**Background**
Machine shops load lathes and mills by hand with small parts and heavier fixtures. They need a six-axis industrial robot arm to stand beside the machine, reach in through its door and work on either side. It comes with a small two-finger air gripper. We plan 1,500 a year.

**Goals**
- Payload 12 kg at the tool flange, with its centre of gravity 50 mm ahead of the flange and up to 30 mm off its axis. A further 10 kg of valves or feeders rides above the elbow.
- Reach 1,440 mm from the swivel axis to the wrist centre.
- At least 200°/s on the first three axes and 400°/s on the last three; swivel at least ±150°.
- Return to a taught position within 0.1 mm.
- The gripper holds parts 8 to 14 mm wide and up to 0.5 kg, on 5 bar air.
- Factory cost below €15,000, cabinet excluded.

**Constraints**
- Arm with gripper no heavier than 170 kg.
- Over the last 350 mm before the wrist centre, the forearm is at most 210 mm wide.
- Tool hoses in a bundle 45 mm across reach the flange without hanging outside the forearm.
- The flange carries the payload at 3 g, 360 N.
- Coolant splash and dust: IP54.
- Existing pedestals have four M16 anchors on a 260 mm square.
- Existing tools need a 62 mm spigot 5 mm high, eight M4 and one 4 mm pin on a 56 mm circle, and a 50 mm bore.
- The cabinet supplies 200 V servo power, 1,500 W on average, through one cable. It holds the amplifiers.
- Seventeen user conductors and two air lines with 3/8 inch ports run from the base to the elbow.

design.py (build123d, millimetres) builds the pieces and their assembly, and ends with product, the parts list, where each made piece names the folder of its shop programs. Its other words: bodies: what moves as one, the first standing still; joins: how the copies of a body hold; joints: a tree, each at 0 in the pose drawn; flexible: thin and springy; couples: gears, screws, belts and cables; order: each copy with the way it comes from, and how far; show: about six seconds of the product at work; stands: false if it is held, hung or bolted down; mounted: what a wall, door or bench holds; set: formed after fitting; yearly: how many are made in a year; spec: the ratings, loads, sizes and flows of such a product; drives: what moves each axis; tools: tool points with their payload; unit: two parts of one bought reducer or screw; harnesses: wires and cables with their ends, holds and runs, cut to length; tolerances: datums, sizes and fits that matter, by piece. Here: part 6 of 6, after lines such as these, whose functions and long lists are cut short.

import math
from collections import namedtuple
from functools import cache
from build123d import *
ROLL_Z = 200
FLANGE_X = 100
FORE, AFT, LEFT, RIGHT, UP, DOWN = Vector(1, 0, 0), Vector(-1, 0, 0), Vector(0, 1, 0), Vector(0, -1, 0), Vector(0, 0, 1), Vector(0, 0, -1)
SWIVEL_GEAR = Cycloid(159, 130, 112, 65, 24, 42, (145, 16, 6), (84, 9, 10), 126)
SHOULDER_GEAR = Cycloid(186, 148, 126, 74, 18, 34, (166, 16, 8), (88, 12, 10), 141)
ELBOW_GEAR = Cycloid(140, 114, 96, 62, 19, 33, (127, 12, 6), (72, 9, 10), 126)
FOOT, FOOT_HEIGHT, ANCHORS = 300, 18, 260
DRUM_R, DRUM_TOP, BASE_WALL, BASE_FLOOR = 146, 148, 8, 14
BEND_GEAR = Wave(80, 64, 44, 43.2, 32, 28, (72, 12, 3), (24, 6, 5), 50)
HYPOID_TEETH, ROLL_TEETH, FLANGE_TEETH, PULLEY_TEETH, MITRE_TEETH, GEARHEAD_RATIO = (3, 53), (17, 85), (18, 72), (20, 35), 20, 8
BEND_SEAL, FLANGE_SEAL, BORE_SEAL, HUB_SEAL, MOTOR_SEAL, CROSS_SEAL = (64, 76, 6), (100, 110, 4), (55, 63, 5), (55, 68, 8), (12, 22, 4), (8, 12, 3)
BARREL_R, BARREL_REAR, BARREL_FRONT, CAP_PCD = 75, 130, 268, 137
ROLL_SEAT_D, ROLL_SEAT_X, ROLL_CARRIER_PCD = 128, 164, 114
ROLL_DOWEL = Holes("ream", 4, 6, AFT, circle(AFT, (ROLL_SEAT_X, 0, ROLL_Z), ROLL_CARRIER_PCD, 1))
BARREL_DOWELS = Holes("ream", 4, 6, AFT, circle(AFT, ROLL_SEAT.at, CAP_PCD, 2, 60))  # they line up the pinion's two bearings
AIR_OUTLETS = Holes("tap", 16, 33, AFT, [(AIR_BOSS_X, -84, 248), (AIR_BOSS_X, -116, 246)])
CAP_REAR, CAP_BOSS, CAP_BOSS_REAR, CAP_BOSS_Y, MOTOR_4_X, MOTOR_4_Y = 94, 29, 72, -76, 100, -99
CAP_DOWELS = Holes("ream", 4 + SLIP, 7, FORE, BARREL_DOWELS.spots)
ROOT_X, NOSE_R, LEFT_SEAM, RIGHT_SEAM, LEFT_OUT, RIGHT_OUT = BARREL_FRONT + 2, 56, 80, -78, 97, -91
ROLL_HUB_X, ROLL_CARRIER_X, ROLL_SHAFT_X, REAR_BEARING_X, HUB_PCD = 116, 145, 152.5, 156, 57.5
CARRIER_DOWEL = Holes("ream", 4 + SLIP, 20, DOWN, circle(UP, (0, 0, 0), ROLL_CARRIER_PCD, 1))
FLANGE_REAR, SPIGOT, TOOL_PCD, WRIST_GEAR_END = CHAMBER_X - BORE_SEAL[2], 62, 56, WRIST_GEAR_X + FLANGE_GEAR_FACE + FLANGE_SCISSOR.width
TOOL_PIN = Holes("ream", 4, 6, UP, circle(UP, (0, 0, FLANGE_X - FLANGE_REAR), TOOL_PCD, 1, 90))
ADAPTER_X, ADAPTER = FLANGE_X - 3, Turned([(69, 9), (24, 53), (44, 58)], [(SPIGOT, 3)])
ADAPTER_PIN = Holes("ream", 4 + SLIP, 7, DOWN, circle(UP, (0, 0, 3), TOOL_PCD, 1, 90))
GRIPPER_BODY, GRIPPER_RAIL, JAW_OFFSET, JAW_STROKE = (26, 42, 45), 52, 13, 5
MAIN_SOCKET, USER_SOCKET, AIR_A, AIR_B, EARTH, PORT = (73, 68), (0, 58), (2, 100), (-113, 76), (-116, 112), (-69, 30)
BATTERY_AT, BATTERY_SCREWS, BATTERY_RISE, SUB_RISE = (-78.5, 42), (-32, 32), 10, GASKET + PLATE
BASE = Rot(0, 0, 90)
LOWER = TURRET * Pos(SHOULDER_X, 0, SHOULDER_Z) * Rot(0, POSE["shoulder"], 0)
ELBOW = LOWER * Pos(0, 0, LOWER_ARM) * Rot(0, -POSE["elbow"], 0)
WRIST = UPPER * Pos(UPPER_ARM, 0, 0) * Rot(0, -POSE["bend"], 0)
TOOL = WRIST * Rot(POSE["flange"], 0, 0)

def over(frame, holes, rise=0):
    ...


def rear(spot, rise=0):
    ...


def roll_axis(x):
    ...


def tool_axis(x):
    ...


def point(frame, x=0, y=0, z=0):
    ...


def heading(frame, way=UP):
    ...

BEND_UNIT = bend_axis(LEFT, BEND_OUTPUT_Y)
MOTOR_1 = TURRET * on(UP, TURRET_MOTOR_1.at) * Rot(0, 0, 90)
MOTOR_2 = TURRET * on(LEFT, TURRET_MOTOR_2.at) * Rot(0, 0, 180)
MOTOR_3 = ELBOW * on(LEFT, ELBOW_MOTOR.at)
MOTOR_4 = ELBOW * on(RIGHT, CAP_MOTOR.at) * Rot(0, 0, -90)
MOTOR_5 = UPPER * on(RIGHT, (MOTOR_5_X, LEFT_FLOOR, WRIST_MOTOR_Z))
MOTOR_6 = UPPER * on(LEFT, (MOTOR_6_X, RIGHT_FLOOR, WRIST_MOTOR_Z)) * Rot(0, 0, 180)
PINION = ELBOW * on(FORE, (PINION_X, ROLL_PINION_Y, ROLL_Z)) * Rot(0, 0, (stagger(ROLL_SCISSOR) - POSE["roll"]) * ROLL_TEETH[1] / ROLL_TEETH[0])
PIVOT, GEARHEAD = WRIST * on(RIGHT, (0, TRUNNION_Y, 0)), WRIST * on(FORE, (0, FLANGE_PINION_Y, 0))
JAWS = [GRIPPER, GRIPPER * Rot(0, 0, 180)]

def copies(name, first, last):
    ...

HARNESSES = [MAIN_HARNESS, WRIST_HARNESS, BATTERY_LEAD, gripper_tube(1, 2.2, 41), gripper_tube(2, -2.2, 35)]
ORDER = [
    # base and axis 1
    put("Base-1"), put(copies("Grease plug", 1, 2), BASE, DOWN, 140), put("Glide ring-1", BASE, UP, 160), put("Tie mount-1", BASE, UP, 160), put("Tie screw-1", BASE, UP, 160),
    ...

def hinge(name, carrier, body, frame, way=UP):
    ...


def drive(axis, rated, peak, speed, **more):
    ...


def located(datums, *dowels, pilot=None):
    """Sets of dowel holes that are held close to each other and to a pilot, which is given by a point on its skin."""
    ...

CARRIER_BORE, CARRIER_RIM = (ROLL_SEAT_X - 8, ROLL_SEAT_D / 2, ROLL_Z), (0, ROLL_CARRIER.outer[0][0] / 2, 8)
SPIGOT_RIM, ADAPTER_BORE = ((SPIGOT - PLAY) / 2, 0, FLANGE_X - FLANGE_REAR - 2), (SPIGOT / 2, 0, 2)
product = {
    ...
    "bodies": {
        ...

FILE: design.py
        "elbow housing": ["Elbow housing-1", *copies("Elbow reducer disc", 1, 2), "Elbow reducer carrier-1", "Elbow reducer planets-1", "Carrier O-ring-3", *copies("Elbow screw", 1, 9),
                          "Elbow input seal-1", "Elbow motor stator-1", "Elbow motor brake-1", "Elbow motor encoder-1", "Elbow power plug-1", "Elbow encoder plug-1",
                          *copies("Motor screw", 9, 12), *copies("Stop bush", 5, 6), "Stop block-2", "Stop band-2", *copies("Stop screw", 5, 6), "Small plug-2",
                          *copies("Elbow plug", 1, 2), *copies("Tie mount", 8, 9), *copies("Tie screw", 8, 9), "Reel shell-1", *copies("Reel liner", 1, 2), "Reel washer-1", "Reel ring-1",
                          *copies("Grommet", 1, 2), *copies("Tube hanger", 1, 2), *copies("Mark screw", 11, 12), *copies("Air outlet", 1, 2),
                          "User socket-2", "User cap-2", *copies("User screw", 5, 8), "Pocket gasket-1", "Cable cover-1", *copies("Cover screw", 1, 6), "Spout bush-1",
                          "Spout bar-1", *copies("Spout screw", 1, 2), *copies("Cap dowel", 1, 3), "Gear cap-1", *copies("Cap screw", 1, 6), "Bore liner-1", "Bore clip-1",
                          *copies("Liner screw", 1, 2), "Roll motor stator-1", "Roll motor brake-1", "Roll motor encoder-1", *copies("Roll motor screw", 1, 2),
                          "Roll motor seal-1", "Roll power plug-1", "Roll motor plug-1", *copies("Gear plug", 1, 2), "Roll motor guard-1", *copies("Guard screw", 1, 2),
                          *copies("Hypoid bearing outer", 1, 2), *copies("Hypoid shim", 1, 2), "Distance ring-1",
                          *copies("Pinion bearing outer", 1, 2), *copies("Pinion shim", 1, 2), "Roll carrier-1", *copies("Roll carrier screw", 1, 8),
                          "Rear bearing outer-1", "Rear clamp-1", *copies("Rear clamp screw", 1, 6), "Roll bearing outer-1", "Roll seal-1"],
        "elbow rotor": ["Elbow motor rotor-1", "Elbow input gear-1", "Input gear screw-2"],
        "roll rotor": ["Roll motor rotor-1", "Hypoid pinion-1", *copies("Hypoid bearing inner", 1, 2), "Lock nut-1"],
        "roll pinion": ["Roll pinion-1", "Hypoid wheel-1", "Wheel key-1", *copies("Pinion bearing inner", 1, 2)],
        "upper arm": ["Upper arm-1", "Blanking screw-7", "Roll shaft-1", *copies("Roll screw", 1, 8), "Lead bush-1", "Spool-1", *copies("Spool screw", 1, 2),
                      "Roll hub-1", "Hub pin-1", "Roll spring-1", "Roll wheel-1", "Wheel pin-1", "Snap ring-1",
                      *copies("Hub screw", 1, 8), "Hub seal-1", "Rear bearing inner-1",
                      "Roll bearing inner-1", "Bend motor stator-1", "Bend motor brake-1", "Bend motor encoder-1", "Motor plate-1", *copies("Wrist motor screw", 1, 4),
                      *copies("Tension screw", 1, 8), "Bend belt-1", "Left gasket-1", "Left cover-1", "Cover plug-1", "Flange motor stator-1", "Flange motor brake-1",
                      "Flange motor encoder-1", "Motor plate-2", "Flange belt-1", "Right gasket-1",
                      "Right cover-1", *copies("Cover screw", 7, 18), *copies("Short cover screw", 1, 12), "Bend circular spline-1", *copies("Bend case screw", 1, 12),
                      "Bend vent plug-1", "Pivot bearing outer-1", "Pivot seal-1", *copies("Keeper screw", 1, 2)],
        "bend rotor": ["Bend motor rotor-1", "Motor pulley-1", "Motor pulley flange-1", "Pulley set screw-1"],
        "bend wave": ["Driven pulley-1", "Driven pulley flange-1", "Pulley set screw-2", "Bend wave generator-1"],
        "flange rotor": ["Flange motor rotor-1", "Motor pulley-2", "Motor pulley flange-2", "Pulley set screw-3"],
        "cross shaft": ["Driven pulley-2", "Driven pulley flange-2", "Pulley set screw-4", "Cross shaft-1", *copies("Cross key", 1, 2), *copies("Small bearing inner", 1, 2), "Mitre gear-1", "Mitre set screw-1"],
        "wrist": ["Wrist body-1", *copies("Wrist plug", 1, 2), *copies("Gear plug", 3, 5), "Inner end cap-1", "Rear end cap-1", "Bend flexspline-1",
                  *copies("Bend output screw", 1, 6), "Bend seal-1", "Trunnion-1", *copies("Trunnion screw", 1, 4), "Pivot bearing inner-1",
                  *copies("Small bearing outer", 1, 2), "Cross seal-1", "Gearhead case-1", *copies("Gearhead screw", 1, 2), "Pinion bridge-1", "Needle bush-1",
                  *copies("Bridge screw", 1, 2), "Bore seal-1", "Flange seal-1", "Flange retainer-1", *copies("Retainer screw", 1, 4), "Flange bearing outer-1"],
        "gearhead input": ["Mitre gear-2", "Mitre set screw-2", "Gearhead input-1"],
        "flange pinion": ["Gearhead output-1", "Flange pinion-1"],
        "flange": ["Tool flange-1", "Flange bearing inner-1", "Bearing clamp-1", *copies("Clamp screw", 1, 6), "Ring gear-1", "Scissor ring-1", "Ring pin-1", "Collar pin-1", "Flange spring-1",
                   "Tool pin-1", "Gripper adapter-1", *copies("Tool screw", 1, 8), "Gripper body-1", *copies("Gripper fitting", 1, 2), *copies("Gripper screw", 1, 2)],
        "first jaw": ["Gripper jaw-1", "Finger-1", *copies("Finger screw", 1, 2)],
        "second jaw": ["Gripper jaw-2", "Finger-2", *copies("Finger screw", 3, 4)],
    },
    # The ring gear goes on hot, its teeth set to the loose ring's by a master pinion, and the standoffs clinch themselves. The 8 mm inner rings are a push fit with retaining compound
    "joins": [[a, b, "press"] for a, b in (
        *((standoff, "Connector plate-1") for standoff in copies("Standoff", 1, 4)), *((standoff, "Sub-plate-1") for standoff in copies("Battery standoff", 1, 2)),
        ("Stop pin-1", "Base-1"), ("Stop pad-1", "Stop pin-1"), ("Drum seal-1", "Base-1"), ("Stop band-1", "Stop block-1"), ("Stop band-2", "Stop block-2"), ("Rear band-1", "Rear stop-1"),
        ("Swivel input seal-1", "Turret-1"), ("Shoulder input seal-1", "Turret-1"), ("Elbow input seal-1", "Elbow housing-1"), ("Grommet-1", "Elbow housing-1"), ("Spout bush-1", "Cable cover-1"),
        ("Lead bush-1", "Upper arm-1"), ("Hub seal-1", "Roll hub-1"), ("Grommet-2", "Elbow housing-1"), ("Hole plug-1", "Base-1"), ("Cross seal-1", "Trunnion-1"),
        *((dowel, "Elbow housing-1") for dowel in copies("Cap dowel", 1, 3)),
        ("Roll seal-1", "Elbow housing-1"), ("Roll bearing outer-1", "Elbow housing-1"), ("Roll bearing inner-1", "Roll shaft-1"), ("Hub pin-1", "Roll hub-1"), ("Wheel pin-1", "Roll wheel-1"),
        ("Rear bearing outer-1", "Roll carrier-1"), ("Rear bearing inner-1", "Roll shaft-1"), ("Roll motor seal-1", "Roll motor stator-1"),
        ("Hypoid wheel-1", "Roll pinion-1"),
        ("Pinion bearing outer-1", "Gear cap-1"), ("Pinion bearing outer-2", "Roll carrier-1"), ("Pinion bearing inner-1", "Roll pinion-1"), ("Pinion bearing inner-2", "Roll pinion-1"),
        ("Pivot seal-1", "Upper arm-1"), ("Pivot bearing outer-1", "Upper arm-1"), ("Small bearing outer-1", "Trunnion-1"), ("Small bearing outer-2", "Trunnion-1"),
        ("Small bearing inner-1", "Cross shaft-1"), ("Small bearing inner-2", "Cross shaft-1"), ("Bend seal-1", "Wrist body-1"), ("Bore seal-1", "Wrist body-1"),
        ("Inner end cap-1", "Wrist body-1"), ("Rear end cap-1", "Wrist body-1"), ("Needle bush-1", "Pinion bridge-1"),
        ("Flange seal-1", "Flange retainer-1"), ("Ring gear-1", "Tool flange-1"), ("Collar pin-1", "Tool flange-1"), ("Ring pin-1", "Scissor ring-1"), ("Tool pin-1", "Tool flange-1"))
    ] + [[a, b, "glue"] for a, b in (
        ("Riser seal-1", "Turret-1"), *((name, "Elbow housing-1") for name in ("Reel shell-1", *copies("Reel liner", 1, 2), "Reel washer-1", "Reel ring-1")),
        ("Flange pinion-1", "Gearhead output-1"),  # retaining compound, so that no bearing carries a press's force
        # liquid gasket on screwed faces round the grease rooms of axes 4 to 6; it seals, and the screws hold
        ("Gear cap-1", "Elbow housing-1"), ("Bore liner-1", "Gear cap-1"), ("Roll motor stator-1", "Gear cap-1"), ("Roll carrier-1", "Elbow housing-1"),
        ("Bend circular spline-1", "Upper arm-1"), ("Trunnion-1", "Wrist body-1"), ("Flange retainer-1", "Flange bearing outer-1"))
    ] + [[f"{pulley}-{k}", f"{pulley} flange-{k}", "stake"] for pulley in ("Motor pulley", "Driven pulley") for k in (1, 2)] + [["Snap ring-1", "Roll hub-1", "snap"]],
    "joints": [
        hinge("swivel", "base", "turret", BASE * Pos(0, 0, DRUM_TOP)), hinge("shoulder", "turret", "lower arm", LOWER, LEFT), hinge("elbow", "lower arm", "elbow housing", ELBOW, RIGHT),
        hinge("roll", "elbow housing", "upper arm", roll_axis(ROOT_X)), hinge("bend", "upper arm", "wrist", WRIST, RIGHT), hinge("flange", "wrist", "flange", tool_axis(FLANGE_X)),
        hinge("swivel rotor", "turret", "swivel rotor", MOTOR_1), hinge("shoulder rotor", "turret", "shoulder rotor", MOTOR_2), hinge("elbow rotor", "elbow housing", "elbow rotor", MOTOR_3),
        hinge("roll pinion", "elbow housing", "roll pinion", PINION), hinge("roll rotor", "elbow housing", "roll rotor", MOTOR_4),
        hinge("bend wave", "upper arm", "bend wave", BEND_UNIT, DOWN), hinge("bend rotor", "upper arm", "bend rotor", MOTOR_5),
        hinge("flange pinion", "wrist", "flange pinion", GEARHEAD), hinge("gearhead input", "wrist", "gearhead input", GEARHEAD), hinge("cross shaft", "wrist", "cross shaft", PIVOT),
        hinge("flange rotor", "upper arm", "flange rotor", MOTOR_6, DOWN),
        *({"name": name, "type": "slide", "on": "flange", "moves": name, "at": point(jaw, 0, JAW_OFFSET, GRIPPER_RAIL), "axis": heading(jaw, RIGHT), "range": [0, JAW_STROKE]}
          for name, jaw in zip(("first jaw", "second jaw"), JAWS)),
    ],
    "couples": [
        {"follows": "swivel rotor", "drive": "swivel", "ratio": SWIVEL_GEAR.ratio - 1, "between": ["Swivel input gear-1", "Swivel reducer planets-1"], "unit": True},
        {"follows": "shoulder rotor", "drive": "shoulder", "ratio": 1 - SHOULDER_GEAR.ratio, "between": ["Shoulder input gear-1", "Shoulder reducer case-1"], "unit": True},
        {"follows": "elbow rotor", "drive": "elbow", "ratio": 1 - ELBOW_GEAR.ratio, "between": ["Elbow input gear-1", "Elbow reducer planets-1"], "unit": True},
        {"follows": "roll pinion", "drive": "roll", "ratio": -ROLL_TEETH[1] / ROLL_TEETH[0], "between": ["Roll pinion-1", "Roll hub-1"]},
        {"follows": "roll rotor", "drive": "roll pinion", "ratio": HYPOID_TEETH[1] / HYPOID_TEETH[0], "between": ["Hypoid pinion-1", "Hypoid wheel-1"], "unit": True},
        {"follows": "bend wave", "drive": "bend", "ratio": -BEND_GEAR.ratio, "between": ["Bend wave generator-1", "Bend flexspline-1"], "unit": True},
        {"follows": "bend rotor", "drive": "bend wave", "between": ["Motor pulley-1", "Driven pulley-1"], "belt": "Bend belt-1"},
        {"follows": "flange pinion", "drive": "flange", "ratio": -FLANGE_TEETH[1] / FLANGE_TEETH[0], "between": ["Flange pinion-1", "Ring gear-1"]},
        {"follows": "gearhead input", "drive": "flange pinion", "ratio": GEARHEAD_RATIO, "between": ["Gearhead input-1", "Gearhead output-1"], "unit": True},
        {"follows": "cross shaft", "drive": "gearhead input", "ratio": -1, "between": ["Mitre gear-1", "Mitre gear-2"]},
        {"follows": "flange rotor", "drive": "cross shaft", "between": ["Motor pulley-2", "Driven pulley-2"], "belt": "Flange belt-1"},
    ],
    "drives": [  # motor torque times ratio at 80% efficiency; the peak of axis 5 and both figures of axis 6 are what their reducers bear
        drive("Swivel", 290, 870, 260), drive("Shoulder", 600, 1550, 230), drive("Elbow", 280, 800, 260),
        drive("Roll", 22, 66, 470), drive("Bend", 22, 44, 470), drive("Flange", 11, 20, 700, **{"with": "bend"}),
        # One piston moves both jaws, with these newtons at 5 and 7 bar; they are listed one by one
        *({"joint": name, "by": ["Gripper body-1", f"Gripper jaw-{k}"], "rated": 42, "peak": 60, "speed": 50} for k, name in ((1, "first jaw"), (2, "second jaw"))),
    ],
    "tools": [{"on": "Tool flange-1", "at": point(TOOL, FLANGE_X), "payload_kg": 12}],
    "tolerances": {
        "Elbow housing": located([(BARREL_REAR, CAP_PCD / 2, ROLL_Z), CARRIER_BORE], BARREL_DOWELS, ROLL_DOWEL, pilot=CARRIER_BORE),
        "Gear cap": located([(BARREL_REAR, CAP_PCD / 2, ROLL_Z), (CAP_REAR + 8, HUB_SEAL[0] / 2, ROLL_Z)], CAP_DOWELS),
        "Roll carrier": located([(0, ROLL_CARRIER_PCD / 2, ROLL_SEAT_X - ROLL_CARRIER_X), CARRIER_RIM], CARRIER_DOWEL, pilot=CARRIER_RIM),
        "Tool flange": located([(TOOL_PCD / 2, 0, FLANGE_X - FLANGE_REAR), SPIGOT_RIM], TOOL_PIN, pilot=SPIGOT_RIM),
        "Gripper adapter": located([(TOOL_PCD / 2, 0, FLANGE_X - ADAPTER_X), ADAPTER_BORE], ADAPTER_PIN, pilot=ADAPTER_BORE),
    },
    "harnesses": HARNESSES,
    "order": ORDER,
    "show": [
        {"move": {"swivel": 35, "shoulder": 85, "elbow": 55, "roll": 4, "bend": -9, "flange": 62}, "seconds": 1.5},
        {"move": {"first jaw": JAW_STROKE, "second jaw": JAW_STROKE}, "seconds": 0.3},
        {"move": {"swivel": -40, "shoulder": 55, "elbow": 70, "roll": 90, "bend": 100, "flange": -90}, "seconds": 1.4},
        {"move": {"swivel": -135, "shoulder": 95, "elbow": 70, "roll": 4, "bend": -14, "flange": -208}, "seconds": 1.5},
        {"move": {"first jaw": 0, "second jaw": 0}, "seconds": 0.3},
        {"move": {"swivel": 0, "shoulder": 0, "elbow": 0, "roll": 0, "bend": 0, "flange": 0}, "seconds": 1.6},
    ],
    "stands": False,
    "mounted": ["Base-1"],
    "spec": {
        "grams": 150500, "volts": 200, "watts": 1500, "ip": 54,
        "mates": [["Tool flange-1", f"PCD {TOOL_PCD}"], ["Base-1", f"holes {ANCHORS}"]],
        "loads": [{"on": "Tool flange-1", "newtons": 360, "way": [0, 0, -1], "at": point(TOOL, FLANGE_X)}],  # the payload at 3 g
        "flows": [{"of": "air", "bar": 5, "in": point(inlet, z=6), "out": point(outlet, z=-10), "bore": 5} for inlet, outlet in zip((rear(AIR_A), rear(AIR_B, SUB_RISE)), over(ELBOW, AIR_OUTLETS))],
    },
}
